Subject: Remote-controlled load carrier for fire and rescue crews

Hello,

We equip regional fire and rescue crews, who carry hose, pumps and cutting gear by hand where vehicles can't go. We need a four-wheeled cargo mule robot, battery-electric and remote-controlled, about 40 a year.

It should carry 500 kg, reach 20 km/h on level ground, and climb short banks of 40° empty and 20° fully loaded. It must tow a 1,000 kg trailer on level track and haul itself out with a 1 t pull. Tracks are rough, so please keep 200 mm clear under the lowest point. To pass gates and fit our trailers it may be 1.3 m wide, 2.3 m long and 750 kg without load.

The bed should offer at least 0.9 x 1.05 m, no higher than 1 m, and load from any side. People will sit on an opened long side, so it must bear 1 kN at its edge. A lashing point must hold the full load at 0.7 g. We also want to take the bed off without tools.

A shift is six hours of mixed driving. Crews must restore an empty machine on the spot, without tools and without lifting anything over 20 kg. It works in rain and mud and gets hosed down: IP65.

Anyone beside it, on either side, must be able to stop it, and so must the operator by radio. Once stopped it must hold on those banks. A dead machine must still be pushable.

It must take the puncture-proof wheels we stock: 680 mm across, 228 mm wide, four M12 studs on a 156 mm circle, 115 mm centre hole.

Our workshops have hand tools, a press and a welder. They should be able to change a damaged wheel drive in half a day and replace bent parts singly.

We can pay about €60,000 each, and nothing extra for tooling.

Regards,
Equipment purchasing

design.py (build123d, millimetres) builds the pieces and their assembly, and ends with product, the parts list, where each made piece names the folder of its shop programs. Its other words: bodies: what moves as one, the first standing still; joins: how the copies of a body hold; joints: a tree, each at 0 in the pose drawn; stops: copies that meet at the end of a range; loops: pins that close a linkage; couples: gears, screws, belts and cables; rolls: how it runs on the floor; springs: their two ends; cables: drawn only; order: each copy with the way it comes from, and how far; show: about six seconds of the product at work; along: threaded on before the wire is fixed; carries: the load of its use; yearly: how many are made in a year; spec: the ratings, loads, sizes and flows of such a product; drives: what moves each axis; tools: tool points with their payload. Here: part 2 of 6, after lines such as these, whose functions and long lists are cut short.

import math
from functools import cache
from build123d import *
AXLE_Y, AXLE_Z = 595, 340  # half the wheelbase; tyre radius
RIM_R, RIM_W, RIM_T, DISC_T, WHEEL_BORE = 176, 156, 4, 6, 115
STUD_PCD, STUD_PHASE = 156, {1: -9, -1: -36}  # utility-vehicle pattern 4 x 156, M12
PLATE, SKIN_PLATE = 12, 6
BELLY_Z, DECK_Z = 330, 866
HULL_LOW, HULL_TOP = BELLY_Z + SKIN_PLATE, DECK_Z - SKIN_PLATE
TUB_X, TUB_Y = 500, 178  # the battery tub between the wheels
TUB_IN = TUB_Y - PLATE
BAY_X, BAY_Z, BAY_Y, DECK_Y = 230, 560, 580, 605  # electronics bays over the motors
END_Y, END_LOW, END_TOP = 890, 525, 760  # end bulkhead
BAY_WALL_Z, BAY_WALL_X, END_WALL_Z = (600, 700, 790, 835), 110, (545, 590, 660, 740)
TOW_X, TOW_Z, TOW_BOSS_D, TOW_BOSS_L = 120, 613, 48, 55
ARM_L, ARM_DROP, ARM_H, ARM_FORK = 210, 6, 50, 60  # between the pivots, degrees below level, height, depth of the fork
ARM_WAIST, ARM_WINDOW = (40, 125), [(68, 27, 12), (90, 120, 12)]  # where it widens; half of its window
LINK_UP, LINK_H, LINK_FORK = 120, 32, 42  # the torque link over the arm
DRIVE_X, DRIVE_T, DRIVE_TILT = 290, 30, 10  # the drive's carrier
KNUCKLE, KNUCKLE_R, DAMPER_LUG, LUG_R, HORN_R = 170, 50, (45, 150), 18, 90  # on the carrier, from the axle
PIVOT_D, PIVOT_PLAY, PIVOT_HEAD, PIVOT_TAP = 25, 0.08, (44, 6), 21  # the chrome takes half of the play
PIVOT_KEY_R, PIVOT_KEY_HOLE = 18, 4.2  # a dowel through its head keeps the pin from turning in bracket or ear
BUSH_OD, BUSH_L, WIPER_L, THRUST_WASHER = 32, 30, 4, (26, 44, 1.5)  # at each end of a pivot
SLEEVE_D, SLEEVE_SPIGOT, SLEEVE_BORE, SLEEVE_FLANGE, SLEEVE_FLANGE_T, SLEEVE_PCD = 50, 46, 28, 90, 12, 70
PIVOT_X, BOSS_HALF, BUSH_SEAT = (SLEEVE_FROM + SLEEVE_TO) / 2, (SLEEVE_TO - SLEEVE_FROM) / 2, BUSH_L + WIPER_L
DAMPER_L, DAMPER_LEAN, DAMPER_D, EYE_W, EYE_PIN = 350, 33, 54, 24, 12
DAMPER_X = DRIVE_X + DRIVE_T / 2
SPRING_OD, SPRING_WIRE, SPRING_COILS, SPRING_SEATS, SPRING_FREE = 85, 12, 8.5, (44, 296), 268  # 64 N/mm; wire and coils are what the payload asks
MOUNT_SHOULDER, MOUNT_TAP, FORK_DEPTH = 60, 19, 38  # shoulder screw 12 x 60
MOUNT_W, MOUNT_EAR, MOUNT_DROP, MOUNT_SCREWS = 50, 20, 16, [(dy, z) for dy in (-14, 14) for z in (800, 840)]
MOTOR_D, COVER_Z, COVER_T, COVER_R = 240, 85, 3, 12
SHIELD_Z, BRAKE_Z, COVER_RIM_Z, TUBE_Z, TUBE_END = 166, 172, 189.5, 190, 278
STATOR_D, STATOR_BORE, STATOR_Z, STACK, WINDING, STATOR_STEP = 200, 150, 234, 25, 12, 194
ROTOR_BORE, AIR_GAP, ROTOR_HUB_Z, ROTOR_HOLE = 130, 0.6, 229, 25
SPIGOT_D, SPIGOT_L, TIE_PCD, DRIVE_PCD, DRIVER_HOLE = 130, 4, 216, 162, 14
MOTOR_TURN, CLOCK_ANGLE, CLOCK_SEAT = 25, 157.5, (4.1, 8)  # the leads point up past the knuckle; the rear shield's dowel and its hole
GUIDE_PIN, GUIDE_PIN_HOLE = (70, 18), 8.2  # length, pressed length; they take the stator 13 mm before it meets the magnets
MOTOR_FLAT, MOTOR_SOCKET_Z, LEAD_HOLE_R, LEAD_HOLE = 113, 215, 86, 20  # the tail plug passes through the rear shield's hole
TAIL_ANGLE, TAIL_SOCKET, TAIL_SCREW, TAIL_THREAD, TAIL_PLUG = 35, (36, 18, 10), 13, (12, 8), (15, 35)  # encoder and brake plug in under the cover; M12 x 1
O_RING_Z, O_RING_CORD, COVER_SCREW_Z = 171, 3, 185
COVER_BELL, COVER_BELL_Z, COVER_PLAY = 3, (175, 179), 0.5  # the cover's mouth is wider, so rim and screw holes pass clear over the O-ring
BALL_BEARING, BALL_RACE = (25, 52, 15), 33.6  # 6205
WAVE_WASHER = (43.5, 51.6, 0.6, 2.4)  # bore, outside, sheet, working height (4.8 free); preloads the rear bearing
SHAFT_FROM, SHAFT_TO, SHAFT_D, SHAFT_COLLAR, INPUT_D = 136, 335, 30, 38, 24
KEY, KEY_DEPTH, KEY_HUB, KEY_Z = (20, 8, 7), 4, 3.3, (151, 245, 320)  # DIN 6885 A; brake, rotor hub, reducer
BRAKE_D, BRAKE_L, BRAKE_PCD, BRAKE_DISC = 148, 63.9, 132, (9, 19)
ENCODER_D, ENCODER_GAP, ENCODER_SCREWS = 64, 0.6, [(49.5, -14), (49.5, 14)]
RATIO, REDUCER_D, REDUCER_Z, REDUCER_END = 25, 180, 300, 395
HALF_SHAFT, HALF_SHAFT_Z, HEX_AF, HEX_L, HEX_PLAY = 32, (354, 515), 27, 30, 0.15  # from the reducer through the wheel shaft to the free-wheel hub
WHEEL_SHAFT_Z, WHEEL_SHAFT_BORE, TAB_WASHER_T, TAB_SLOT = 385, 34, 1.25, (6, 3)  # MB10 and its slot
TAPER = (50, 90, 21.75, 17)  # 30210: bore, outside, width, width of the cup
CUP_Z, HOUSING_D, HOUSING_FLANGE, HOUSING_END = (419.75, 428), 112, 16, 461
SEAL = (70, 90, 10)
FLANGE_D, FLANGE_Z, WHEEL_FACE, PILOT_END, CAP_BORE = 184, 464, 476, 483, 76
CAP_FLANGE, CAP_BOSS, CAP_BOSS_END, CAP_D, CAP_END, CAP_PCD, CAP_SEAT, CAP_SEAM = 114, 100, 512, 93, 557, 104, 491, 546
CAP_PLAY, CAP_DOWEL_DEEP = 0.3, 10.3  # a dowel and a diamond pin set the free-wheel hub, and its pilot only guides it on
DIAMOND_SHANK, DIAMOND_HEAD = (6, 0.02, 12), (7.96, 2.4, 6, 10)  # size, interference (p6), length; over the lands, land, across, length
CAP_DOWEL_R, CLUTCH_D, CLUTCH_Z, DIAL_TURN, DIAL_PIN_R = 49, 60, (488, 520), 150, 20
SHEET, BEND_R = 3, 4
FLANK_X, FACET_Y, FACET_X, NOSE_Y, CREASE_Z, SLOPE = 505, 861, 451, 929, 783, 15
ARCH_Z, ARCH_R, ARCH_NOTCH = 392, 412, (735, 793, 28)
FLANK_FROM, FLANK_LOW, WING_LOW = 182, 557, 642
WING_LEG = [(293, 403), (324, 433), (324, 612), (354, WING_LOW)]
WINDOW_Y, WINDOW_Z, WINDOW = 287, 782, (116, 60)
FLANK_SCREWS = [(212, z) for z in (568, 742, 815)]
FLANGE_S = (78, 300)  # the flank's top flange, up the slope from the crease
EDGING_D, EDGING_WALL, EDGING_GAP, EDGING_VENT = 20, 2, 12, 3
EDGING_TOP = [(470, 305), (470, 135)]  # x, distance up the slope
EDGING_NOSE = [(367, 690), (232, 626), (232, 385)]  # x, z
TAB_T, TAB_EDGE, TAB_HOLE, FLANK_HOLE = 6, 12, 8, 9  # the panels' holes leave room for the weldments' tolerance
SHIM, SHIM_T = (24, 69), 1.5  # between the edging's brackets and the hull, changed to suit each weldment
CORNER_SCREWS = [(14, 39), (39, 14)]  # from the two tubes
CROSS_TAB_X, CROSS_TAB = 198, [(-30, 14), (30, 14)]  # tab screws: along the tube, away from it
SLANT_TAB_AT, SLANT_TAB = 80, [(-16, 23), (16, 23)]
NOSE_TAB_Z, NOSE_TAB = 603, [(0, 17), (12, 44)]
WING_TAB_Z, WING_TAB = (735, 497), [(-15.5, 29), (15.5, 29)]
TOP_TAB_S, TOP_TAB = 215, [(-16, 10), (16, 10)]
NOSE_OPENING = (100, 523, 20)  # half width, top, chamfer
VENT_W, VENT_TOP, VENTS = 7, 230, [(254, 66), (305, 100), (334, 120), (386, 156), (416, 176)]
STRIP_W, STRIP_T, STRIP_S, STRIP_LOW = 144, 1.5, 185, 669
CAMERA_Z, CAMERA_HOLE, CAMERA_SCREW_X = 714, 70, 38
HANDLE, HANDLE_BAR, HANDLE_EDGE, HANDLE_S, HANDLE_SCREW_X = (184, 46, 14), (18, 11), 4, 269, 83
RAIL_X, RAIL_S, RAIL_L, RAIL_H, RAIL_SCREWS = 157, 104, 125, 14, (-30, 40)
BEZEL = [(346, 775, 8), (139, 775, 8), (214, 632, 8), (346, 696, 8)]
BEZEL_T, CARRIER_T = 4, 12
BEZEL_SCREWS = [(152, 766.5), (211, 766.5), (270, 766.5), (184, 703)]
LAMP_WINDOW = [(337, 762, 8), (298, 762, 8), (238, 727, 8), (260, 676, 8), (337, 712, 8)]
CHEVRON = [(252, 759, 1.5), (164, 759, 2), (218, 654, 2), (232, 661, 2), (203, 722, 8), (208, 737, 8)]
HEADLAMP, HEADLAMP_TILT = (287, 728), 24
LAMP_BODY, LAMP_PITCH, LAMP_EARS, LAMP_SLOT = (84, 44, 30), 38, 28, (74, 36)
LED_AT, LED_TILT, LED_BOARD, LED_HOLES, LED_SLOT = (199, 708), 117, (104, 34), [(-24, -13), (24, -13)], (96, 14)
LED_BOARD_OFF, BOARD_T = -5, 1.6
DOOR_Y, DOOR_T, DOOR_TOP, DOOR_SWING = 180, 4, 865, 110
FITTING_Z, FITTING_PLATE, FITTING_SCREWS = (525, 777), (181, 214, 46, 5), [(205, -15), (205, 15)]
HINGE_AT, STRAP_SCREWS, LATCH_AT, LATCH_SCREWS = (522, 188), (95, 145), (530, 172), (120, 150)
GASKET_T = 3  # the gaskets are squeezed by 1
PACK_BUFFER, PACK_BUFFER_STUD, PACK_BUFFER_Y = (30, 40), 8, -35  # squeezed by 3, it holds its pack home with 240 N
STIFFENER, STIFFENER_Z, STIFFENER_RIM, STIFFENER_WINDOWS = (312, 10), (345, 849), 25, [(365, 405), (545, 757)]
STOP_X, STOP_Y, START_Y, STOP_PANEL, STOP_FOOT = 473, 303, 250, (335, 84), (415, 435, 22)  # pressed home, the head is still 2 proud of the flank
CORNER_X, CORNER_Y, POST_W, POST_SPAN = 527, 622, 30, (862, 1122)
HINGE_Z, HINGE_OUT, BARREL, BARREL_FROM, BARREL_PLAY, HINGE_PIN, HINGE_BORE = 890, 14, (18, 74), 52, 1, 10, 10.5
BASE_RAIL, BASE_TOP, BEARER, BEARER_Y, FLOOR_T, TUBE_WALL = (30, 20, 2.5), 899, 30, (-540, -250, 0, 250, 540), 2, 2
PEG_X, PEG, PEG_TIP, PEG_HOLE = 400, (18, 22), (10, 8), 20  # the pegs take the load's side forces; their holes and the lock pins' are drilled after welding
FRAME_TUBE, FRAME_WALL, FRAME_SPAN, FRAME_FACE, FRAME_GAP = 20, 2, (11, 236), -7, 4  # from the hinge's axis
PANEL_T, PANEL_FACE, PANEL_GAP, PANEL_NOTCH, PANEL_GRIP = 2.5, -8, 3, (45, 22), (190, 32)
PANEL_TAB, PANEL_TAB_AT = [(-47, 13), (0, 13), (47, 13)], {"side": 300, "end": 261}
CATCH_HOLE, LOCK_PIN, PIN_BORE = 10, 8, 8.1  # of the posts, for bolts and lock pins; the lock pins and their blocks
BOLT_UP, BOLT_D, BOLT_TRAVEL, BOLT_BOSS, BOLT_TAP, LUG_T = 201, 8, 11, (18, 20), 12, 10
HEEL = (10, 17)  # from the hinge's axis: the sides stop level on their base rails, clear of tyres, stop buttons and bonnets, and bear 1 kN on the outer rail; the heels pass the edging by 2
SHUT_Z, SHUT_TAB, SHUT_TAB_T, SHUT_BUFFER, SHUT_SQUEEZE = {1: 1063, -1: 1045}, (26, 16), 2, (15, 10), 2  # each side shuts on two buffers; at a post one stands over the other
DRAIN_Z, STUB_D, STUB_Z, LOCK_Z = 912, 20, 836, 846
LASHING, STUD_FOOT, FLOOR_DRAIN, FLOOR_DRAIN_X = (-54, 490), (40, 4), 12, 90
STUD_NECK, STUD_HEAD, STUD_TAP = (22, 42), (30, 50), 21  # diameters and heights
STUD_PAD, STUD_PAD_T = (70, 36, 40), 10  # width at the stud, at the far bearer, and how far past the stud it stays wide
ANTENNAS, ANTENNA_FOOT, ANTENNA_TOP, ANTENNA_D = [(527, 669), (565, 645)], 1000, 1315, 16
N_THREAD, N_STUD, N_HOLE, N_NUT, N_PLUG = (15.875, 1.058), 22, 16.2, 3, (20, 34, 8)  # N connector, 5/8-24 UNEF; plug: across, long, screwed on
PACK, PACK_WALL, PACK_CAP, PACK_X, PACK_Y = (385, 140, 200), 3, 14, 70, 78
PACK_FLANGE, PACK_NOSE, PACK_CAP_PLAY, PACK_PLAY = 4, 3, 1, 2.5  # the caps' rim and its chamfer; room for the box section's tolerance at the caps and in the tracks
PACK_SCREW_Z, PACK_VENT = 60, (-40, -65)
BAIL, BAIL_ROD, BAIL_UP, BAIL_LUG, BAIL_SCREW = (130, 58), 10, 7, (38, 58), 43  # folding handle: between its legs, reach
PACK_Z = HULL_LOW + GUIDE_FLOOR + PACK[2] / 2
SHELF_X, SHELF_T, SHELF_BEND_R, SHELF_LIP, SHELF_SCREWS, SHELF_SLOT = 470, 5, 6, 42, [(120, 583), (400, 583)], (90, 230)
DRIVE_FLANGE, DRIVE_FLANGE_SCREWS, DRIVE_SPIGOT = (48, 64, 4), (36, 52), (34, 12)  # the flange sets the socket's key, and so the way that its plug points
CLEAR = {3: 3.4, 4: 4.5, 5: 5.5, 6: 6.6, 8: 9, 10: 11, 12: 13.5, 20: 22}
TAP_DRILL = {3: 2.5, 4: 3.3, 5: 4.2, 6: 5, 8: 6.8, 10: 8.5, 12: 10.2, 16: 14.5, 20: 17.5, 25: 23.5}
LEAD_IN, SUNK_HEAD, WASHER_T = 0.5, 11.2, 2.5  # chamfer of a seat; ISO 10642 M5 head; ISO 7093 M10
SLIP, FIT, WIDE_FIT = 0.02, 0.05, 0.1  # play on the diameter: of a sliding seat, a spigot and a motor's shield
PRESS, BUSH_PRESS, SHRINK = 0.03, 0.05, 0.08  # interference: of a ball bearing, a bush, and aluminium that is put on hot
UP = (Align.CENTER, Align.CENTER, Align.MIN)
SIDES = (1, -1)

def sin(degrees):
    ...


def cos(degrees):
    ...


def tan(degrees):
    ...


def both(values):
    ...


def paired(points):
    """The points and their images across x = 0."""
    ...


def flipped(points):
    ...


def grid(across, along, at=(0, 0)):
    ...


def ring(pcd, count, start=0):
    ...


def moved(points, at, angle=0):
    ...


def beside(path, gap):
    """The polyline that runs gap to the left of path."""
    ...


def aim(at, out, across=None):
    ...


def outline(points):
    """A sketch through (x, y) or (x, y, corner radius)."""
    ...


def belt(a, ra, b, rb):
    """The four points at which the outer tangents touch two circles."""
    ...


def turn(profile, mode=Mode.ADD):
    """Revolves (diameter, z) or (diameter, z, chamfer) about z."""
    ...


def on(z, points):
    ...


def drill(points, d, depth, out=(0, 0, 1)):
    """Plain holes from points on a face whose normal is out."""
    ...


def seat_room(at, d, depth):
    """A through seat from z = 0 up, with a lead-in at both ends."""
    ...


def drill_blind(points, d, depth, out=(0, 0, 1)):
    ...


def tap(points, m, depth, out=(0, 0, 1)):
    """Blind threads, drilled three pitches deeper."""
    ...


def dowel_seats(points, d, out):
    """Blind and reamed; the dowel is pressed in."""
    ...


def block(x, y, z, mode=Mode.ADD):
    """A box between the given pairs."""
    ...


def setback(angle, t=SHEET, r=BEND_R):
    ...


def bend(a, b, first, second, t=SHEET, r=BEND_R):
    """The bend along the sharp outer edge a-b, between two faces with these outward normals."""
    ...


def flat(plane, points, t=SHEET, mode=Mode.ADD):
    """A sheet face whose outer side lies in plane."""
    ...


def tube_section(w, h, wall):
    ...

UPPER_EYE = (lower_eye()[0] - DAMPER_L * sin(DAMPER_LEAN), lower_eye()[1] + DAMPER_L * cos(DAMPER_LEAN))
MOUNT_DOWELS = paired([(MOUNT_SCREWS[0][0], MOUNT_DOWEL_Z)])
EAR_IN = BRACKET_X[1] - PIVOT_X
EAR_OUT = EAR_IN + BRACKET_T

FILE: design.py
@cache
def make_swing_arm():
    """x is the axis of its pivot on the hull; its fork takes the carrier's sleeve."""
    r, end = ARM_H / 2, ARM_L + ARM_H / 2
    half = [(BOSS_HALF, -r, 2), (BOSS_HALF, ARM_WAIST[0], 20), (EAR_OUT, ARM_WAIST[1], 20), (EAR_OUT, end, 3), (EAR_IN, end, 3), (EAR_IN, ARM_L - ARM_FORK, 10)]
    with BuildPart() as bore:
        seat = [(BUSH_OD + 2 * LEAD_IN, BOSS_HALF), (BUSH_OD, BOSS_HALF - LEAD_IN), (BUSH_OD, BOSS_HALF - BUSH_SEAT), (SLEEVE_BORE, BOSS_HALF - BUSH_SEAT)]
        turn([(0, BOSS_HALF), *seat, *[(d, -z) for d, z in reversed(seat)], (0, -BOSS_HALF)])
    with BuildPart() as part:
        with BuildSketch():
            add(outline(half + flipped(half)))
            add(outline(ARM_WINDOW + flipped(ARM_WINDOW)), mode=Mode.SUBTRACT)
        extrude(amount=r, both=True)
        with Locations(aim((0, 0, 0), (1, 0, 0))):
            add(bore.part, mode=Mode.SUBTRACT)
        drill([(EAR_OUT, ARM_L, 0)], PIVOT_D, 2 * EAR_OUT, (1, 0, 0))
        drill([(EAR_OUT, ARM_L - PIVOT_KEY_R, 0)], 4, 2 * EAR_OUT, (1, 0, 0))  # reamed; the dowel goes into the outer ear
        drill([(0, 0, -r)], 6, r, (0, 0, -1))  # grease nipple
    return part.part


DRIVE_HOLES, TIE_HOLES, GUIDE_PIN_HOLES = ring(DRIVE_PCD, 8, 22.5), ring(TIE_PCD, 4, 45), ring(TIE_PCD, 2, 90)
SLEEVE_HOLES, REDUCER_HOLES = moved(ring(SLEEVE_PCD, 6), (KNUCKLE, 0)), moved(DRIVE_HOLES, (0, 0), STUD_PHASE[-1])
LINK_LUG, = moved([(0, LINK_UP)], (KNUCKLE, 0), -DRIVE_TILT)
CARRIER_SEATS = [((0, 0), SPIGOT_D), ((KNUCKLE, 0), SLEEVE_SPIGOT), (DAMPER_LUG, EYE_PIN + 2), (LINK_LUG, EYE_PIN + 2)]


@cache
def make_drive_carrier():
    """The axle is at the origin and the knuckle on +x; the plate turns over for the other hand."""
    axle, knuckle, horn = ((0, 0), MOTOR_D / 2), ((KNUCKLE, 0), KNUCKLE_R), (LINK_LUG, LUG_R)
    with BuildPart() as part:
        with BuildSketch() as sketch:
            for at, r in (axle, knuckle, horn):
                with Locations(at):
                    Circle(r)
            for a, b in ((axle, knuckle), (knuckle, horn), (((0, 0), HORN_R), horn)):
                add(outline(belt(*a, *b)))
            add(outline([(DAMPER_LUG[0] - 62, 80), (DAMPER_LUG[0] + 62, 80), (DAMPER_LUG[0], DAMPER_LUG[1] + LUG_R / sin(30.3), LUG_R)]))
            fillet([v for v in sketch.vertices() if 95 < v.Y < 125 and v.X < 150], 12)
        extrude(amount=DRIVE_T)
        add([seat_room(at, d, DRIVE_T) for at, d in CARRIER_SEATS], mode=Mode.SUBTRACT)
        drill(on(DRIVE_T, REDUCER_HOLES + SLEEVE_HOLES + moved(TIE_HOLES, (0, 0), MOTOR_TURN)), 8, DRIVE_T)  # M8
        drill(on(DRIVE_T, moved(GUIDE_PIN_HOLES, (0, 0), MOTOR_TURN)), 8, DRIVE_T)  # reamed
    return part.part


FORK = (DAMPER_X - EYE_W / 2 - 0.2, DAMPER_X + EYE_W / 2 + 0.2)
MOUNT_FACE = FORK[1] + MOUNT_EAR


@cache
def make_damper_mount():
    """Drawn in the robot's x and z, thick about its middle plane."""
    eye, low = UPPER_EYE[1], UPPER_EYE[1] - MOUNT_DROP
    with BuildPart() as part:
        extrude(outline([(BAY_X, low), (FORK[0], low), (FORK[0], eye + FORK_DEPTH, 8), (FORK[1], eye + FORK_DEPTH, 8), (FORK[1], low), (MOUNT_FACE, low),
                         (MOUNT_FACE, HULL_TOP - 20), (MOUNT_FACE - 20, HULL_TOP), (BAY_X, HULL_TOP)]), MOUNT_W / 2, both=True)
        drill([(MOUNT_FACE, eye, 0)], EYE_PIN, MOUNT_SHOULDER, (1, 0, 0))
        tap([(MOUNT_FACE - MOUNT_SHOULDER, eye, 0)], 10, MOUNT_TAP, (1, 0, 0))
        tap([(BAY_X, z, dy) for dy, z in MOUNT_SCREWS], 8, 21, (-1, 0, 0))
        dowel_seats([(BAY_X, z, dy) for dy, z in MOUNT_DOWELS], 4, (-1, 0, 0))
    return part.part


@cache
def make_coil_spring():
    with BuildPart() as part:
        Cylinder(SPRING_OD / 2, SPRING_SEATS[1] - SPRING_SEATS[0], align=UP)
        Cylinder(SPRING_OD / 2 - SPRING_WIRE, SPRING_SEATS[1] - SPRING_SEATS[0], align=UP, mode=Mode.SUBTRACT)
    return part.part


# ================================================================ wheel drive: z runs out along the axle, x toward the arm's pivot
# The faces between the drive's housings are closed with flange sealant, and the taper bearings are packed with grease
BALL_SEAT, FLOAT_SEAT, CUP_SEAT = BALL_BEARING[1] - PRESS, BALL_BEARING[1] + SLIP, TAPER[1] - SHRINK  # N7, H7, R7
BEARING_Z = (TUBE_Z + SPIGOT_L - BALL_BEARING[2], TUBE_END - SPIGOT_L)
STACK_END, WAVE_Z = STATOR_Z + STACK, BEARING_Z[0] - WAVE_WASHER[3]
COVER_IN = MOTOR_D - 2 * COVER_T
GROOVE_D, GROOVE_Z = COVER_IN - 2 * 0.8 * O_RING_CORD, (O_RING_Z - 2, O_RING_Z + 2)
MOTOR_FLAT_END = 2 * MOTOR_SOCKET_Z - TUBE_Z
TAIL_HOLES = moved([(LEAD_HOLE_R, y) for y in both([TAIL_SCREW])], (0, 0), TAIL_ANGLE)
BRAKE_HOLES = ring(BRAKE_PCD, 3, 180)
COVER_SCREW_ANGLES = (0, 90, 180, 270)
CLOCK_HOLE = ring(TIE_PCD, 1, CLOCK_ANGLE)
BELL_IN = COVER_IN + COVER_BELL


@cache
def make_motor_tube():
    with BuildPart() as part:
        turn([(STATOR_D, TUBE_Z, 0.5), (MOTOR_D, TUBE_Z, 0.5), (MOTOR_D, TUBE_END, 0.5), (STATOR_STEP, TUBE_END, 0.5), (STATOR_STEP, STACK_END), (STATOR_D, STACK_END)])
        drill(on(TUBE_END, TIE_HOLES), CLEAR[8], TUBE_END - TUBE_Z)
        drill_blind(on(TUBE_END, GUIDE_PIN_HOLES), GUIDE_PIN_HOLE, GUIDE_PIN[0] - GUIDE_PIN[1] - (DRIVE_X - TUBE_END) + 2)
        dowel_seats(on(TUBE_Z, CLOCK_HOLE), 4, (0, 0, -1))
        block((MOTOR_FLAT, MOTOR_D), (-60, 60), (TUBE_Z, MOTOR_FLAT_END), Mode.SUBTRACT)
        drill([(MOTOR_FLAT, 0, MOTOR_SOCKET_Z)], DRIVE_SPIGOT[0], 25, (1, 0, 0))
        tap([(MOTOR_FLAT, y, z) for z, y in grid(*DRIVE_FLANGE_SCREWS, (MOTOR_SOCKET_Z, 0))], 4, 9.5, (1, 0, 0))
    return part.part


@cache
def make_front_shield():
    seat, end = BEARING_Z[1], DRIVE_X + 6
    with BuildPart() as part:
        turn([(BALL_SEAT, seat, 0.5), (STATOR_STEP - WIDE_FIT, seat, 0.5), (STATOR_STEP - WIDE_FIT, TUBE_END), (MOTOR_D, TUBE_END, 0.5), (MOTOR_D, DRIVE_X, 0.5),
              (SPIGOT_D - FIT, DRIVE_X), (SPIGOT_D - FIT, end, 0.5), (44, end), (44, seat + BALL_BEARING[2]), (BALL_SEAT, seat + BALL_BEARING[2])])
        drill(on(DRIVE_X, TIE_HOLES), CLEAR[8], DRIVE_X - TUBE_END)
        drill(on(DRIVE_X, GUIDE_PIN_HOLES), GUIDE_PIN_HOLE, DRIVE_X - TUBE_END)
    return part.part


@cache
def make_rear_shield():
    face, spigot, groove, (near, far) = TUBE_Z + SPIGOT_L, COVER_IN - COVER_PLAY, GROOVE_D, GROOVE_Z
    rim = spigot + COVER_BELL
    with BuildPart() as part:
        turn([(44, BRAKE_Z), (196, BRAKE_Z), (196, SHIELD_Z), (spigot, SHIELD_Z, 1), (spigot, near), (groove, near), (groove, far),
              (spigot, far), (spigot, COVER_BELL_Z[0] + 1), (rim, COVER_BELL_Z[1] + 1), (rim, TUBE_Z, 0.5), (STATOR_D - WIDE_FIT, TUBE_Z), (STATOR_D - WIDE_FIT, face, 0.5),
              (FLOAT_SEAT, face, 0.5), (FLOAT_SEAT, WAVE_Z), (44, WAVE_Z)])
        drill(on(TUBE_Z, TIE_HOLES), CLEAR[8], TUBE_Z - SHIELD_Z)
        drill(on(face, BRAKE_HOLES), 6, face - BRAKE_Z)
        drill([(LEAD_HOLE_R, 0, face)], LEAD_HOLE, face - BRAKE_Z)
        drill_blind(on(TUBE_Z, CLOCK_HOLE), *CLOCK_SEAT)
        tap(on(face, ENCODER_SCREWS), 3, 8)
        tap(on(BRAKE_Z, TAIL_HOLES), 3, 8, (0, 0, -1))
        for a in COVER_SCREW_ANGLES:
            tap([(rim / 2 * cos(a), rim / 2 * sin(a), COVER_SCREW_Z)], 4, 9, (cos(a), sin(a), 0))
    return part.part


COVER_SCREWS = on(COVER_SCREW_Z, ring(BELL_IN + 2 * COVER_T, len(COVER_SCREW_ANGLES)))


@cache
def make_brake_cover():
    inside = [(BELL_IN / 2, COVER_RIM_Z), (BELL_IN / 2, COVER_BELL_Z[1]), (COVER_IN / 2, COVER_BELL_Z[0])]
    with BuildPart() as part:
        revolve((Plane.XZ * outline([(0, COVER_Z), (MOTOR_D / 2, COVER_Z, COVER_R), *[(r + COVER_T, z) for r, z in reversed(inside)], *inside,
                                     (COVER_IN / 2, COVER_Z + COVER_T, COVER_R - COVER_T), (0, COVER_Z + COVER_T)])).faces(), Axis.Z)
        for x, y, z in COVER_SCREWS:
            drill([(x, y, z)], CLEAR[4], 2 * COVER_T, (x, y, 0))
    return part.part


KEY_SEATS = list(zip(KEY_Z, (BALL_BEARING[0], SHAFT_D, INPUT_D)))
JOURNAL = BALL_BEARING[0] + 0.01  # k5
ROTOR_SEATS = [(JOURNAL, SHAFT_FROM, BEARING_Z[0] + BALL_BEARING[2]), (SHAFT_D + SHRINK, ROTOR_HUB_Z, BEARING_Z[1]),  # diameter, from, to
               (JOURNAL, BEARING_Z[1], REDUCER_Z - 4), (INPUT_D - SLIP, REDUCER_Z - 3, SHAFT_TO)]


@cache
def make_rotor_shaft(stock=0):
    """stock: what is left on the seats for the grinder."""
    (_, _, rear), (hub, _, front), (_, _, step), (sun, start, _) = ROTOR_SEATS
    d, hub, sun, collar = JOURNAL + stock, hub + stock, sun + stock, ROTOR_HUB_Z - 6
    with BuildPart() as part:
        turn([(0, SHAFT_FROM), (d, SHAFT_FROM, 1), (d, rear), (SHAFT_D - FIT, rear, 0.5), (SHAFT_D - FIT, collar), (SHAFT_COLLAR, collar, 0.5),
              (SHAFT_COLLAR, ROTOR_HUB_Z), (hub, ROTOR_HUB_Z), (hub, front, 0.5), (d, front), (d, step), (sun, start), (sun, SHAFT_TO, 1), (0, SHAFT_TO)])
        for z, seat in KEY_SEATS:
            with BuildSketch(Plane((seat / 2 - KEY_DEPTH, 0, z), x_dir=(0, 0, 1), z_dir=(1, 0, 0))):
                SlotOverall(*KEY[:2])
            extrude(amount=KEY[2], mode=Mode.SUBTRACT)
    return part.part


def keyway(bore, z0, z1):
    block((0, bore / 2 + KEY_HUB), (-KEY[1] / 2, KEY[1] / 2), (z0, z1), Mode.SUBTRACT)


@cache
def make_rotor_hub():
    seat, end = STATOR_Z - 2, STACK_END + 2
    with BuildPart() as part:
        turn([(SHAFT_D, ROTOR_HUB_Z, 0.5), (ROTOR_BORE + 6, ROTOR_HUB_Z), (ROTOR_BORE + 6, seat), (ROTOR_BORE - FIT, seat), (ROTOR_BORE - FIT, end, 0.5), (SHAFT_D, end, 0.5)])
        drill(on(end, ring(86, 6, 30)), ROTOR_HOLE, end - ROTOR_HUB_Z)
        keyway(SHAFT_D, ROTOR_HUB_Z, end)
    return part.part


@cache
def make_bearing_housing():
    start, back = REDUCER_END - 5, REDUCER_END + HOUSING_FLANGE
    with BuildPart() as part:
        turn([(CUP_SEAT, start, 0.5), (SPIGOT_D - FIT, start, 0.5), (SPIGOT_D - FIT, REDUCER_END), (REDUCER_D, REDUCER_END, 0.5), (REDUCER_D, back, 1),
              (HOUSING_D, back, 3), (HOUSING_D, HOUSING_END, 1), (CUP_SEAT, HOUSING_END, 1), (CUP_SEAT, CUP_Z[1]), (80, CUP_Z[1]), (80, CUP_Z[0]), (CUP_SEAT, CUP_Z[0])])
        drill(on(back, DRIVE_HOLES), CLEAR[8], HOUSING_FLANGE)
    return part.part


NUT_Z = CUP_Z[0] - TAPER[2]
RELIEF_D, RELIEF_Z = TAPER[0] - 2.4, (NUT_Z - 1, NUT_Z + 2)
STUD_HOLES, CAP_HOLES, CAP_DOWELS = ring(STUD_PCD, 4), ring(CAP_PCD, 8, 22.5), ring(2 * CAP_DOWEL_R, 2)
WHEEL_SEATS = [(TAPER[0] + 0.01, RELIEF_Z[1], CUP_Z[1] + TAPER[2]), (SEAL[0], CUP_Z[1] + TAPER[2], FLANGE_Z)]  # of the cones, k5, and of the seal's sleeve


@cache
def make_wheel_shaft(stock=0):
    """Hollow: the half shaft runs free in it. stock: what is left on the seats for the grinder."""
    (seat, _, shoulder), d, lip, end = WHEEL_SEATS[0], TAPER[0], SEAL[0] + stock, PILOT_END + 4
    with BuildPart() as part:
        turn([(WHEEL_SHAFT_BORE, WHEEL_SHAFT_Z), (d, WHEEL_SHAFT_Z, 1), (d, RELIEF_Z[0]), (RELIEF_D, RELIEF_Z[0]), (RELIEF_D, RELIEF_Z[1]),  # M50 x 1.5
              (d - 0.4, RELIEF_Z[1]), (seat + stock, RELIEF_Z[1] + 1), (seat + stock, shoulder), (lip, shoulder, 1), (lip, FLANGE_Z), (FLANGE_D, FLANGE_Z, 1), (FLANGE_D, WHEEL_FACE, 1),
              (WHEEL_BORE - 0.1, WHEEL_FACE), (WHEEL_BORE - 0.1, PILOT_END, 0.5), (CAP_BORE - CAP_PLAY, PILOT_END), (CAP_BORE - CAP_PLAY, end, 0.5), (WHEEL_SHAFT_BORE, end)])
        with BuildSketch(Plane((d / 2 - TAB_SLOT[1], 0, WHEEL_SHAFT_Z), x_dir=(0, 0, 1), z_dir=(1, 0, 0))):
            SlotCenterToCenter(2 * (NUT_Z - WHEEL_SHAFT_Z), TAB_SLOT[0])
        extrude(amount=2 * TAB_SLOT[1], mode=Mode.SUBTRACT)
        drill(on(WHEEL_FACE, STUD_HOLES), 12, WHEEL_FACE - FLANGE_Z)
        drill(on(WHEEL_FACE, DRIVE_HOLES), DRIVER_HOLE, WHEEL_FACE - FLANGE_Z)  # the housing's screws go in through these
        drill(on(PILOT_END, CAP_HOLES), 6, PILOT_END - FLANGE_Z)
        drill(on(PILOT_END, CAP_DOWELS[:1]), 8, PILOT_END - FLANGE_Z)
        drill(on(PILOT_END, CAP_DOWELS[1:]), DIAMOND_SHANK[0], PILOT_END - FLANGE_Z)
    return part.part


@cache
def make_half_shaft():
    start, end = HALF_SHAFT_Z
    with BuildPart() as part:
        turn([(0, start), (HALF_SHAFT, start, 3), (HALF_SHAFT, end, 3), (0, end)])
        with BuildSketch(Plane.XY.offset(start), Plane.XY.offset(end - HEX_L)):
            Circle(HALF_SHAFT)
            RegularPolygon(HEX_AF / 2, 6, major_radius=False, mode=Mode.SUBTRACT)
        extrude(amount=HEX_L, mode=Mode.SUBTRACT)
    return part.part


# ================================================================ skin, drawn in place at the rear end
NOSE = Plane((0, NOSE_Y, 0), x_dir=(-1, 0, 0), z_dir=(0, 1, 0))  # sketch axes: -x, z
BONNET = Plane((0, NOSE_Y, CREASE_Z), x_dir=(-1, 0, 0), z_dir=(0, sin(SLOPE), cos(SLOPE)))  # sketch axes: -x, up the slope
CREASE = setback(90 - SLOPE)
EDGING_R = EDGING_D / 2
EDGING_CREASE = SHEET * tan((90 - SLOPE) / 2)  # the tube's axis lies in the panels' back faces
SLOPE_PATH = [(0, EDGING_TOP[0][1]), *EDGING_TOP, (EDGING_NOSE[0][0], EDGING_CREASE)]
NOSE_PATH = [(EDGING_NOSE[0][0], CREASE_Z - EDGING_CREASE), *EDGING_NOSE, (0, EDGING_NOSE[-1][1])]
SLANT = math.degrees(math.atan2(SLOPE_PATH[2][1] - SLOPE_PATH[3][1], SLOPE_PATH[2][0] - SLOPE_PATH[3][0]))


def on_bonnet(x, s, depth=0):
    return BONNET.from_local_coords((-x, s, -depth))


def on_nose(x, z, depth=0):
    return NOSE.from_local_coords((-x, z, -depth))


EDGING_HALF = [*[on_bonnet(*p, SHEET) for p in SLOPE_PATH[1:]], *[on_nose(*p, SHEET) for p in EDGING_NOSE]]
EDGING_LOOP = EDGING_HALF + [Vector(-p.X, p.Y, p.Z) for p in reversed(EDGING_HALF)]


def edging_frame(k):
    """Where tube k of the loop lies: z along it from its first corner."""
    before, a, b = (EDGING_LOOP[(k + i) % len(EDGING_LOOP)] for i in (-1, 0, 1))
    return Plane(a, x_dir=(a - before).cross(b - a).cross(b - a), z_dir=b - a)


def edging_mitres(k):
    """Its length between the corners, and the normals of its two mitres in its own frame."""
    p = [edging_frame(k).to_local_coords(EDGING_LOOP[(k + i) % len(EDGING_LOOP)]) for i in (-1, 0, 1, 2)]
    ways = [(b - a).normalized() for a, b in zip(p, p[1:])]
    return p[2].Z, ways[0] + ways[1], ways[1] + ways[2]


@cache
def make_edging_tube(k):
    length, first, second = edging_mitres(k)
    with BuildPart() as part:
        with BuildSketch(Plane.XY.offset(-EDGING_D)):
            Circle(EDGING_R)
            Circle(EDGING_R - EDGING_WALL, mode=Mode.SUBTRACT)
        extrude(amount=length + 2 * EDGING_D)
        split(bisect_by=Plane((0, 0, 0), z_dir=first), keep=Keep.TOP)
        split(bisect_by=Plane((0, 0, length), z_dir=second), keep=Keep.BOTTOM)
        if k == len(EDGING_HALF) - 1:
            drill([(0, EDGING_R, length / 2)], EDGING_VENT, 2 * EDGING_WALL, (0, 1, 0))  # vents the weldment
    return part.part


def make_tab(screws, edge=TAB_EDGE):
    """A tab, tapped M6, whose welded edge lies on the x axis."""
    left, right, top = min(x for x, _ in screws) - edge, max(x for x, _ in screws) + edge, max(y for _, y in screws) + edge
    with BuildPart() as part:
        extrude(outline([(left, 0), (right, 0), (right, top, 5), (left, top, 5)]), TAB_T)
        drill(on(TAB_T, screws), 6, TAB_T)
    return part.part


@cache
def make_cross_tab():
    return make_tab(CROSS_TAB)


@cache
def make_slant_tab():
    return make_tab(SLANT_TAB)


@cache
def make_nose_tab():
    return make_tab(NOSE_TAB, 10)


@cache
def make_wing_tab():
    return make_tab(WING_TAB)


@cache
def make_top_tab():
    return make_tab(TOP_TAB, 8)

@cache
def make_corner_tab():
    near, far = CORNER_SCREWS[0]
    with BuildPart() as part:
        extrude(outline([(near, 0), (far + TAB_EDGE, 0), (far + TAB_EDGE, near + 5), (near + 5, far + TAB_EDGE), (0, far + TAB_EDGE), (0, near)]), TAB_T)
        drill(on(TAB_T, CORNER_SCREWS), 6, TAB_T)
    return part.part


@cache
def make_upper_edging_bracket():
    y, z = BAY_Y - PLATE / 2, BAY_WALL_Z[2:]
    tube = EDGING_HALF[0]
    with BuildPart() as part:
        with BuildSketch():
            add(outline([(y - 12, z[0] - 12, 5), (y + 14, z[0] - 12, 5), (tube.Y, z[1] - 5), (tube.Y, HULL_TOP - 3), (y - 12, HULL_TOP - 3, 5)]))
            with Locations((tube.Y, tube.Z)):
                Circle(EDGING_R, mode=Mode.SUBTRACT)
        extrude(amount=TAB_T)
        drill([(y, h, TAB_T) for h in z], FLANK_HOLE, TAB_T)
    return part.part


@cache
def make_lower_edging_bracket():
    y, z, tube = END_Y - PLATE / 2, END_WALL_Z[:2], NOSE_Y - SHEET - EDGING_R
    with BuildPart() as part:
        extrude(outline([(y - 12, z[0] - 12, 5), (tube, z[0] - 12), (tube, z[1] + 12), (y - 12, z[1] + 12, 5)]), TAB_T)
        drill([(y, h, TAB_T) for h in z], FLANK_HOLE, TAB_T)
    return part.part


EDGING_SCREWS = [[(BAY_Y - PLATE / 2, z) for z in BAY_WALL_Z[2:]], [(END_Y - PLATE / 2, z) for z in END_WALL_Z[:2]]]


@cache
def make_edging_shim():
    (_, low), (_, high) = EDGING_SCREWS[0]
    with BuildPart() as part:
        with BuildSketch():
            RectangleRounded(*SHIM, 5)
        extrude(amount=SHIM_T)
        drill([(0, y, SHIM_T) for y in both([(high - low) / 2])], CLEAR[6], SHIM_T)
    return part.part


# Each tab: its name, where its welded edge lies, and the angle of that edge; x > 0.
BONNET_TABS = [
    ("Corner tab", CORNER_SCREWS, (EDGING_TOP[0][0] - EDGING_R, EDGING_TOP[0][1] - EDGING_R), 180),
    ("Cross tab", CROSS_TAB, (CROSS_TAB_X, EDGING_TOP[0][1] - EDGING_R), 180),
    ("Slant tab", SLANT_TAB, moved([(SLANT_TAB_AT, EDGING_R)], SLOPE_PATH[3], SLANT)[0], SLANT),
]
NOSE_TABS = [
    ("Nose tab", NOSE_TAB, (EDGING_NOSE[2][0] - EDGING_R, NOSE_TAB_Z), 90),
    ("Corner tab", CORNER_SCREWS, (EDGING_NOSE[2][0] - EDGING_R, EDGING_NOSE[2][1] + EDGING_R), 90),
]
TOP_TABS = [("Top tab", TOP_TAB, (EDGING_TOP[0][0] + EDGING_R, TOP_TAB_S), -90)]
WING_TABS = [("Wing tab", WING_TAB, (EDGING_NOSE[k][0] + EDGING_R, z), -90) for k, z in zip((0, 2), WING_TAB_Z)]


def tab_screws(tabs):
    return [p for _, screws, at, angle in tabs for p in moved(screws, at, angle)]


def pierce(plane, points, d, t=SHEET):
    drill([plane.from_local_coords(p) for p in points], d, t, plane.z_dir)


@cache
def make_bonnet():
    """Bonnet and nose plate, one sheet."""
    top, nose = beside(SLOPE_PATH, -EDGING_GAP)[1:3], beside(NOSE_PATH, -EDGING_GAP)[1:4]
    wide, (half, high, corner) = nose[0][0] - 1, NOSE_OPENING
    top, nose = [*top, (wide, CREASE)], [(wide, CREASE_Z - CREASE), (wide, nose[0][1]), *nose[1:], (half, nose[2][1]), (half, high - corner), (half - corner, high)]
    with BuildPart() as part:
        flat(BONNET, top + flipped(top))
        bend(on_nose(-wide, CREASE_Z), on_nose(wide, CREASE_Z), BONNET.z_dir, NOSE.z_dir)
        flat(NOSE, nose + flipped(nose))
        with BuildSketch(BONNET):
            for x, s in paired(VENTS):
                SlotCenterPoint((x, (s + VENT_TOP) / 2), (x, s + VENT_W / 2), VENT_W)
        extrude(amount=-SHEET, mode=Mode.SUBTRACT)
        pierce(BONNET, paired(tab_screws(BONNET_TABS)), TAB_HOLE)
        pierce(BONNET, paired([(HANDLE_SCREW_X, HANDLE_S)] + [(RAIL_X, RAIL_S + d) for d in RAIL_SCREWS]), CLEAR[5])
        for window in (LAMP_WINDOW, CHEVRON):
            flat(NOSE, window, mode=Mode.SUBTRACT)
            flat(NOSE, flipped(window), mode=Mode.SUBTRACT)
        pierce(NOSE, paired(tab_screws(NOSE_TABS)), TAB_HOLE)
        pierce(NOSE, paired(BEZEL_SCREWS), CLEAR[4])
        pierce(NOSE, paired([(TOW_X, TOW_Z)]), TOW_BOSS_D + 3)
        pierce(NOSE, [(0, CAMERA_Z)], CAMERA_HOLE)
    return part.part


@cache
def make_centre_strip():
    half, r = STRIP_W / 2, BEND_R + SHEET
    lift = Vector(BONNET.z_dir + NOSE.z_dir).normalized() * STRIP_T / cos((90 - SLOPE) / 2)
    with BuildPart() as part:
        flat(BONNET.offset(STRIP_T), [(half, CREASE), (half, STRIP_S, 10), (-half, STRIP_S, 10), (-half, CREASE)], STRIP_T)
        bend(on_nose(-half, CREASE_Z) + lift, on_nose(half, CREASE_Z) + lift, BONNET.z_dir, NOSE.z_dir, STRIP_T, r)
        flat(NOSE.offset(STRIP_T), [(half, CREASE_Z - CREASE), (half, STRIP_LOW, 6), (-half, STRIP_LOW, 6), (-half, CREASE_Z - CREASE)], STRIP_T)
        pierce(NOSE.offset(STRIP_T), [(0, CAMERA_Z)], CAMERA_HOLE, STRIP_T)
    return part.part


FACET_ANGLE = math.degrees(math.atan2(FLANK_X - FACET_X, NOSE_Y - FACET_Y))


@cache
def make_flank():
    """Flank, top flange, corner facet and wing of the rear left corner; turned half round it is the front right one."""
    side = Plane.YZ.offset(FLANK_X)
    facet = Plane((FLANK_X, FACET_Y, 0), x_dir=(-sin(FACET_ANGLE), cos(FACET_ANGLE), 0), z_dir=(cos(FACET_ANGLE), sin(FACET_ANGLE), 0))
    facet_l = math.hypot(FLANK_X - FACET_X, NOSE_Y - FACET_Y)
    first, second, fold = setback(FACET_ANGLE), setback(90 - FACET_ANGLE), setback(90)
    under = lambda y: CREASE_Z + (NOSE_Y - y) * tan(SLOPE) - (SHEET + 0.5) / cos(SLOPE)  # just below the top flange
    slope = lambda s, depth=0: tuple(on_bonnet(0, s, depth))[1:]
    high, low = under(FACET_Y + first), ARCH_Z + math.sqrt(ARCH_R ** 2 - (FACET_Y - first - AXLE_Y) ** 2)
    notch = [(FLANK_FROM, FITTING_Z[1] + 26, 5), (FITTING_PLATE[1] + 3, FITTING_Z[1] + 26, 5), (FITTING_PLATE[1] + 3, FITTING_Z[1] - 26, 5), (FLANK_FROM, FITTING_Z[1] - 26, 5)]
    lip, wing = beside(SLOPE_PATH, EDGING_GAP)[1:], beside(NOSE_PATH, EDGING_GAP)[:3]
    with BuildPart() as part:
        with BuildSketch(side) as sketch:
            add(outline([(FLANK_FROM, FLANK_LOW, 10), (FACET_Y - first, FLANK_LOW), (FACET_Y - first, high), slope(FLANGE_S[0], fold), slope(FLANGE_S[1], fold),
                         slope(FLANGE_S[1], fold + 2), slope(FLANGE_S[1] + SHEET, fold + 2), slope(FLANGE_S[1] + SHEET), slope((DECK_Z - CREASE_Z) / sin(SLOPE)),
                         (FLANK_FROM, DECK_Z), *notch]))
            with Locations((AXLE_Y, ARCH_Z)):
                Circle(ARCH_R, mode=Mode.SUBTRACT)
            fillet([v for v in sketch.vertices() if abs(v.Y - FLANK_LOW) < 0.01 and v.X > FLANK_SCREWS[0][0]], 8)
            SlotCenterPoint((ARCH_NOTCH[0], ARCH_NOTCH[1] - 20), ARCH_NOTCH[:2], ARCH_NOTCH[2], mode=Mode.SUBTRACT)
            with Locations((WINDOW_Y, WINDOW_Z)):
                RectangleRounded(*WINDOW, 6, mode=Mode.SUBTRACT)
        extrude(amount=-SHEET)
        bend(on_bonnet(FLANK_X, FLANGE_S[0]), on_bonnet(FLANK_X, FLANGE_S[1]), side.z_dir, BONNET.z_dir)
        flat(BONNET, flipped([(FLANK_X - fold, FLANGE_S[1]), (lip[0][0], FLANGE_S[1]), lip[1], (lip[1][0] - lip[1][1] / tan(SLANT), 0), (FACET_X, 0),
                              (FLANK_X - fold, (NOSE_Y - FACET_Y - fold / tan(FACET_ANGLE)) / cos(SLOPE))]))
        bend((FLANK_X, FACET_Y, low), (FLANK_X, FACET_Y, high), side.z_dir, facet.z_dir)
        flat(facet, [(first, low), (facet_l - second, WING_LOW), (facet_l - second, under(NOSE_Y)), (first, high)])
        bend((FACET_X, NOSE_Y, WING_LOW), (FACET_X, NOSE_Y, under(NOSE_Y)), facet.z_dir, NOSE.z_dir)
        flat(NOSE, flipped([(FACET_X - second, under(NOSE_Y)), (wing[0][0], under(NOSE_Y)), *wing[1:], (wing[2][0], WING_LEG[0][1], 6), *WING_LEG, (FACET_X - second, WING_LOW)]))
        pierce(side, FLANK_SCREWS, FLANK_HOLE)
        pierce(side, [(CORNER_Y, LOCK_Z)], CATCH_HOLE)
        pierce(BONNET, flipped(tab_screws(TOP_TABS)), FLANK_HOLE)
        pierce(NOSE, flipped(tab_screws(WING_TABS)), FLANK_HOLE)
    return part.part


@cache
def make_mirrored_flank():
    with BuildPart() as part:
        add(make_flank())
        mirror(about=Plane.YZ, mode=Mode.REPLACE)
    return part.part


@cache
def make_bonnet_handle():
    long, wide, high = HANDLE
    with BuildPart() as part:
        with BuildSketch():
            RectangleRounded(long, wide, 10)
            RectangleRounded(long - 2 * HANDLE_BAR[0], wide - 2 * HANDLE_BAR[1], 6, mode=Mode.SUBTRACT)
        extrude(amount=high)
        fillet(part.edges().group_by(Axis.Z)[-1], HANDLE_EDGE)
        tap(on(0, paired([(HANDLE_SCREW_X, 0)])), 5, 8.5, (0, 0, -1))
    return part.part


@cache
def make_lamp_bezel():
    with BuildPart() as part:
        extrude(outline(BEZEL), BEZEL_T)
        for window in (LAMP_WINDOW, CHEVRON):
            extrude(outline(window), BEZEL_T, mode=Mode.SUBTRACT)
        drill(on(BEZEL_T, BEZEL_SCREWS), CLEAR[4], BEZEL_T)
    return part.part


@cache
def make_chevron_lens():
    with BuildPart() as part:
        with BuildSketch():
            add(outline(CHEVRON))
            offset(amount=-0.1)
        extrude(amount=BEZEL_T)
    return part.part


LAMP_EAR_HOLES = [(0, -LAMP_EARS), (0, LAMP_EARS)]


@cache
def make_lamp_carrier():
    with BuildPart() as part:
        with BuildSketch():
            add(outline(BEZEL))
            with Locations(HEADLAMP):
                SlotOverall(*LAMP_SLOT, rotation=HEADLAMP_TILT, mode=Mode.SUBTRACT)
            with Locations(LED_AT):
                SlotOverall(*LED_SLOT, rotation=LED_TILT, mode=Mode.SUBTRACT)
        extrude(amount=CARRIER_T)
        drill(on(CARRIER_T, BEZEL_SCREWS + moved(LAMP_EAR_HOLES, HEADLAMP, HEADLAMP_TILT)), 4, CARRIER_T)
        drill(on(CARRIER_T, moved(LED_HOLES, LED_AT, LED_TILT)), 3, CARRIER_T)
    return part.part


@cache
def make_chevron_board():
    with BuildPart() as part:
        with BuildSketch():
            with Locations((0, LED_BOARD_OFF)):
                RectangleRounded(LED_BOARD[0], LED_BOARD[1] - 4, 6)
        extrude(amount=BOARD_T)
        drill(on(BOARD_T, LED_HOLES), 3.2, BOARD_T)
    return part.part


# ================================================================ doors and switch panels
DOOR_HOLES = [(y, z) for z in FITTING_Z for y in (*STRAP_SCREWS, *[-v for v in LATCH_SCREWS])]
PACK_BUFFERS = [(y + PACK_BUFFER_Y, PACK_Z) for y in both([PACK_Y])]


@cache
def make_door():
    with BuildPart() as part:
        extrude(outline([(-DOOR_Y, BELLY_Z, 3), (DOOR_Y, BELLY_Z, 3), (DOOR_Y, DOOR_TOP, 3), (-DOOR_Y, DOOR_TOP, 3)]), DOOR_T)
        drill(on(DOOR_T, DOOR_HOLES), CLEAR[5], DOOR_T)
    return part.part


@cache
def make_door_stiffener():
    (wide, thick), (sill, lintel) = STIFFENER, STIFFENER_Z
    with BuildPart() as part:
        with BuildSketch():
            with Locations((0, (sill + lintel) / 2)):
                RectangleRounded(wide, lintel - sill, 6)
            for low, high in STIFFENER_WINDOWS:
                with Locations((0, (low + high) / 2)):
                    RectangleRounded(wide - 2 * STIFFENER_RIM, high - low, 12, mode=Mode.SUBTRACT)
        extrude(amount=thick)
        drill(on(thick, DOOR_HOLES), CLEAR[5], thick)
        drill(on(thick, PACK_BUFFERS), 8, thick)
    return part.part


@cache
def make_door_gasket():
    with BuildPart() as part:
        with BuildSketch():
            with Locations((0, (BELLY_Z + DOOR_TOP) / 2)):
                RectangleRounded(2 * TUB_Y - 2, DOOR_TOP - BELLY_Z, 3)
                RectangleRounded(2 * TUB_IN, DOOR_TOP - BELLY_Z - 22, 3, mode=Mode.SUBTRACT)
        extrude(amount=GASKET_T)
    return part.part


@cache
def make_stop_panel():
    face, foot = Plane.YZ.offset(STOP_X), Plane((0, TUB_Y, 0), x_dir=(1, 0, 0), z_dir=(0, -1, 0))
    low, high, fold = WINDOW_Z - STOP_PANEL[1] / 2, WINDOW_Z + STOP_PANEL[1] / 2, setback(90, SHELF_T, SHELF_BEND_R)
    with BuildPart() as part:
        flat(face, [(TUB_Y + fold, low), (STOP_PANEL[0], low, 15), (STOP_PANEL[0], high, 5), (TUB_Y + fold, high)], SHELF_T)
        bend((STOP_X, TUB_Y, low), (STOP_X, TUB_Y, high), face.z_dir, foot.z_dir, SHELF_T, SHELF_BEND_R)
        flat(foot, [(STOP_FOOT[0], low, 5), (STOP_X - fold, low), (STOP_X - fold, high), (STOP_FOOT[0], high, 5)], SHELF_T)
        pierce(face, [(START_Y, WINDOW_Z), (STOP_Y, WINDOW_Z)], 22.3, SHELF_T)  # IEC 60947 22 mm buttons
        pierce(foot, [(STOP_FOOT[1], WINDOW_Z + dz) for dz in both([STOP_FOOT[2]])], CLEAR[5], SHELF_T)
    return part.part


SIDE_LAMP_SCREWS = [(FITTING_SCREWS[0][0], FITTING_Z[1] + dz) for _, dz in FITTING_SCREWS]  # the door fitting's holes, from behind


@cache
def make_side_lamp_plate():
    with BuildPart() as part:
        with BuildSketch():
            add(outline([(TUB_Y + 12, WINDOW_Z - 38, 5), (WINDOW_Y + 70, WINDOW_Z - 38, 15), (WINDOW_Y + 70, WINDOW_Z + 38, 5), (TUB_Y + 12, WINDOW_Z + 38, 5)]))
            with Locations((WINDOW_Y, WINDOW_Z)):
                SlotOverall(LAMP_BODY[0] + 1, LAMP_BODY[1] + 1, mode=Mode.SUBTRACT)
        extrude(amount=SKIN_PLATE)
        drill(on(SKIN_PLATE, SIDE_LAMP_SCREWS), CLEAR[6], SKIN_PLATE)
        drill(on(SKIN_PLATE, moved(LAMP_EAR_HOLES, (WINDOW_Y, WINDOW_Z))), 4, SKIN_PLATE)
    return part.part


# ================================================================ basket: each side is drawn with x along its hinge, y up and z outward
BASE_HALF = {"side": CORNER_Y - POST_W / 2, "end": CORNER_X - POST_W / 2}
FRAME_HALF = {kind: half - FRAME_GAP for kind, half in BASE_HALF.items()}
FRAME_MIDDLE = FRAME_FACE - FRAME_TUBE / 2
FRAME_H = FRAME_SPAN[1] - FRAME_SPAN[0]
BOLT_OFF = HINGE_OUT + FRAME_MIDDLE  # from the post's middle


def make_square_tube(w, h, wall, length, mitred=False):
    """Along z about its middle; a mitred one is longest on its +x side."""
    with BuildPart() as part:
        extrude(tube_section(w, h, wall), length / 2, both=True)
        for s in SIDES * mitred:
            split(bisect_by=Plane((w / 2, 0, s * length / 2), z_dir=(-1, 0, s)), keep=Keep.BOTTOM)
    return part.part


@cache
def make_base_rail(kind):
    return make_square_tube(*BASE_RAIL, 2 * BASE_HALF[kind])


@cache
def make_bearer():
    with BuildPart() as part:
        add(make_square_tube(BEARER, BEARER, TUBE_WALL, 2 * BASE_HALF["end"]))
        drill([(0, -BEARER / 2, x) for x in both([PEG_X])], PEG_HOLE, TUBE_WALL, (0, -1, 0))
    return part.part


@cache
def make_frame_rail(kind):
    return make_square_tube(FRAME_TUBE, FRAME_TUBE, FRAME_WALL, 2 * FRAME_HALF[kind], True)


@cache
def make_frame_upright():
    with BuildPart() as part:
        add(make_square_tube(FRAME_TUBE, FRAME_TUBE, FRAME_WALL, FRAME_H, True))
        drill([(FRAME_TUBE / 2, 0, BOLT_UP - sum(FRAME_SPAN) / 2)], CLEAR[8], FRAME_TUBE, (1, 0, 0))
    return part.part


@cache
def make_corner_post():
    half = POST_W / 2
    with BuildPart() as part:
        extrude(tube_section(POST_W, POST_W, TUBE_WALL), POST_SPAN[1] - POST_SPAN[0])
        bolt, drain = HINGE_Z + BOLT_UP - POST_SPAN[0], DRAIN_Z - POST_SPAN[0]
        drill([(-half, BOLT_OFF, bolt)], CATCH_HOLE, TUBE_WALL, (-1, 0, 0))
        drill([(BOLT_OFF, -half, bolt)], CATCH_HOLE, TUBE_WALL, (0, -1, 0))
        drill([(half, 0, drain)], CLEAR[8], TUBE_WALL, (1, 0, 0))
        drill([(0, half, drain)], CLEAR[8], TUBE_WALL, (0, 1, 0))
    return part.part


@cache
def make_post_stub():
    low, plug = STUB_Z - POST_SPAN[0], POST_W - 2 * TUBE_WALL - 0.2
    with BuildPart() as part:
        turn([(0, low), (STUB_D, low, 2), (STUB_D, -3), (POST_W, -3), (POST_W, 0), (plug, 0), (plug, 12, 1), (0, 12)])
        drill([(STUB_D / 2, 0, LOCK_Z - POST_SPAN[0])], CATCH_HOLE, STUB_D, (1, 0, 0))
    return part.part


LASHING_HOLES = [LASHING, (-LASHING[0], -LASHING[1])]


@cache
def make_basket_floor():
    with BuildPart() as part:
        extrude(outline([(x, y, 5) for x, y in [grid(2 * BASE_HALF["end"], 2 * BASE_HALF["side"])[k] for k in (0, 2, 3, 1)]]), FLOOR_T)
        drill(on(FLOOR_T, LASHING_HOLES), CLEAR[12], FLOOR_T)
        drill([(x + dx, y, FLOOR_T) for x, y in LASHING_HOLES for dx in both([FLOOR_DRAIN_X])], FLOOR_DRAIN, FLOOR_T)
    return part.part


@cache
def make_lashing_stud():
    with BuildPart() as part:
        turn([(0, 0), (STUD_FOOT[0], 0), (*STUD_FOOT, 1), (STUD_NECK[0], STUD_FOOT[1]), STUD_NECK, (STUD_HEAD[0], STUD_NECK[1]), (*STUD_HEAD, 3), (0, STUD_HEAD[1])])
        tap([(0, 0, 0)], 12, STUD_TAP, (0, 0, -1))
    return part.part


@cache
def make_stud_pad():
    """Under the floor, from bearer to bearer."""
    (wide, narrow, past), near, far = STUD_PAD, BEARER_Y[-1] - BEARER / 2 - LASHING[1], BEARER_Y[-2] + BEARER / 2 - LASHING[1]
    half = [(narrow / 2, far), (wide / 2, -past), (wide / 2, near)]
    with BuildPart() as part:
        extrude(outline(half + flipped(half)), STUD_PAD_T)
        drill([(0, 0, STUD_PAD_T)], CLEAR[12], STUD_PAD_T)
    return part.part


@cache
def make_hinge_barrel():
    with BuildPart() as part:
        turn([(HINGE_BORE, 0), (BARREL[0], 0, 0.5), (*BARREL, 0.5), (HINGE_BORE, BARREL[1])])
    return part.part


@cache
def make_hinge_lug():
    """x points outward from the hinge's axis; the heel meets the base rail when the side lies level. It is welded round the frame rail's corners, to its top and bottom walls."""
    r, top = BARREL[0] / 2 - 0.5, FRAME_SPAN[0] + FRAME_TUBE + 2
    foot = [(0, -r), (HEEL[0], -BARREL[0] / 2), (HEEL[1], -BARREL[0] / 2, 1), (HEEL[1], 0, 4)]
    with BuildPart() as part:
        with BuildSketch():
            Circle(r)
            add(outline([(-r, 0), *foot, (FRAME_FACE + 6, top, 4), (-r, top)]))
            with Locations((FRAME_MIDDLE, FRAME_SPAN[0] + FRAME_TUBE / 2)):
                RectangleRounded(FRAME_TUBE, FRAME_TUBE, 1.5 * FRAME_WALL, mode=Mode.SUBTRACT)
        extrude(amount=LUG_T)
        drill([(0, 0, LUG_T)], HINGE_BORE, LUG_T)
    return part.part


SHUT_SEAT = FRAME_FACE - FRAME_TUBE - SHUT_BUFFER[1] + SHUT_SQUEEZE
SHUT_BACK, SHUT_HOLE = SHUT_SEAT - SHUT_TAB_T, (-FRAME_GAP - FRAME_TUBE / 2, 0)


@cache
def make_shut_tab():
    """x = 0 lies on the post; one leg runs through the gap, and the other holds a buffer behind the upright."""
    (reach, high), t, fold = SHUT_TAB, SHUT_TAB_T, setback(90, SHUT_TAB_T, SHUT_TAB_T)
    post, back = Plane((0, 0, 0), x_dir=(0, 0, -1), z_dir=(1, 0, 0)), Plane((0, 0, SHUT_BACK), x_dir=(-1, 0, 0), z_dir=(0, 0, -1))
    with BuildPart() as part:
        flat(post, [(-FRAME_FACE, -high / 2), (-SHUT_BACK - fold, -high / 2), (-SHUT_BACK - fold, high / 2), (-FRAME_FACE, high / 2)], t)
        bend((0, -high / 2, SHUT_BACK), (0, high / 2, SHUT_BACK), post.z_dir, back.z_dir, t, t)
        flat(back, [(fold, -high / 2), (reach, -high / 2, 5), (reach, high / 2, 5), (fold, high / 2)], t)
        drill([(*SHUT_HOLE, SHUT_SEAT)], CLEAR[6], t)
    return part.part


@cache
def make_bolt_boss():
    with BuildPart() as part:
        turn([(12, 0), (BOLT_BOSS[0], 0, 1), (*BOLT_BOSS, 0.5), (TAP_DRILL[12], BOLT_BOSS[1]), (TAP_DRILL[12], BOLT_TAP + 3), (12, BOLT_TAP + 3)])
    return part.part


@cache
def make_panel_tab():
    return make_tab(PANEL_TAB, 11)


def panel_screws(kind):
    rows = (FRAME_SPAN[0] + FRAME_TUBE + PANEL_TAB[0][1], FRAME_SPAN[1] - FRAME_TUBE - PANEL_TAB[0][1])
    return paired([(PANEL_TAB_AT[kind] + x, y) for x, _ in PANEL_TAB for y in rows])


@cache
def make_panel(kind):
    inset = FRAME_TUBE + PANEL_GAP
    x, low, high = FRAME_HALF[kind] - inset, FRAME_SPAN[0] + inset, FRAME_SPAN[1] - inset
    (nx, ny), gx, gy = PANEL_NOTCH, PANEL_GRIP[0] / 2, PANEL_GRIP[1]
    half = [(gx, low + gy, 8), (gx, low, 6), (x - nx, low, 2), (x - nx, low + ny, 2), (x, low + ny, 2),
            (x, high - ny, 2), (x - nx, high - ny, 2), (x - nx, high, 2), (gx, high, 6), (gx, high - gy, 8)]
    with BuildPart() as part:
        extrude(outline(half + flipped(half)), PANEL_T)
        drill(on(PANEL_T, panel_screws(kind)), TAB_HOLE, PANEL_T)
    return part.part


@cache
def make_antenna_bracket():
    (ax, ay), (bx, by), x, y = *ANTENNAS, CORNER_X + POST_W / 2, CORNER_Y + POST_W / 2
    with BuildPart() as part:
        extrude(outline([(ax - 12, y), (x, y), (x, CORNER_Y - 8), (bx + 15, CORNER_Y, 6), (bx + 15, by + 12, 10), (ax + 12, ay + 16, 10), (ax - 12, ay + 16, 10)]), TAB_T)
        drill(on(TAB_T, ANTENNAS), N_HOLE, TAB_T)
    return part.part


# ================================================================ battery rack and packs; a pack runs along its x from the plug end
PACK_SCREW_X = (PACK_CAP + PACK_FLANGE) / 2
PACK_SCREWS = [(x, z) for x in (PACK_SCREW_X, PACK[0] - PACK_SCREW_X) for z in both([PACK_SCREW_Z])]


@cache
def make_pack_case():
    with BuildPart() as part:
        extrude((Plane.YZ.offset(PACK_FLANGE) * tube_section(*PACK[1:], PACK_WALL)).faces(), PACK[0] - 2 * PACK_FLANGE)
        drill([(x, PACK[1] / 2, z) for x, z in PACK_SCREWS], CLEAR[4], PACK[1], (0, 1, 0))
    return part.part


def make_pack_cap(*holes):
    """z = 0 is its outer face. Rim and spigot are bonded to the case with polyurethane sealant, which fills the gap."""
    wide, high = (v - 2 * PACK_WALL - PACK_CAP_PLAY for v in PACK[1:])
    with BuildPart() as part:
        with BuildSketch():
            RectangleRounded(*PACK[1:], 1.5 * PACK_WALL)
        extrude(amount=PACK_FLANGE)
        chamfer(part.edges().group_by(Axis.Z)[0], PACK_NOSE)
        with BuildSketch(Plane.XY.offset(PACK_FLANGE)):
            RectangleRounded(wide, high, 1.5)
        extrude(amount=PACK_CAP - PACK_FLANGE)
        for points, d in holes:
            drill(on(PACK_CAP, points), d, PACK_CAP)
        for s in SIDES:
            tap([(s * wide / 2, z, PACK_SCREW_X) for z in both([PACK_SCREW_Z])], 4, 10.5, (s, 0, 0))
    return part.part


@cache
def make_plug_cap():
    return make_pack_cap(([(0, 0)], 25))


BAIL_HOLES = [(0, y) for y in both([BAIL_SCREW])]
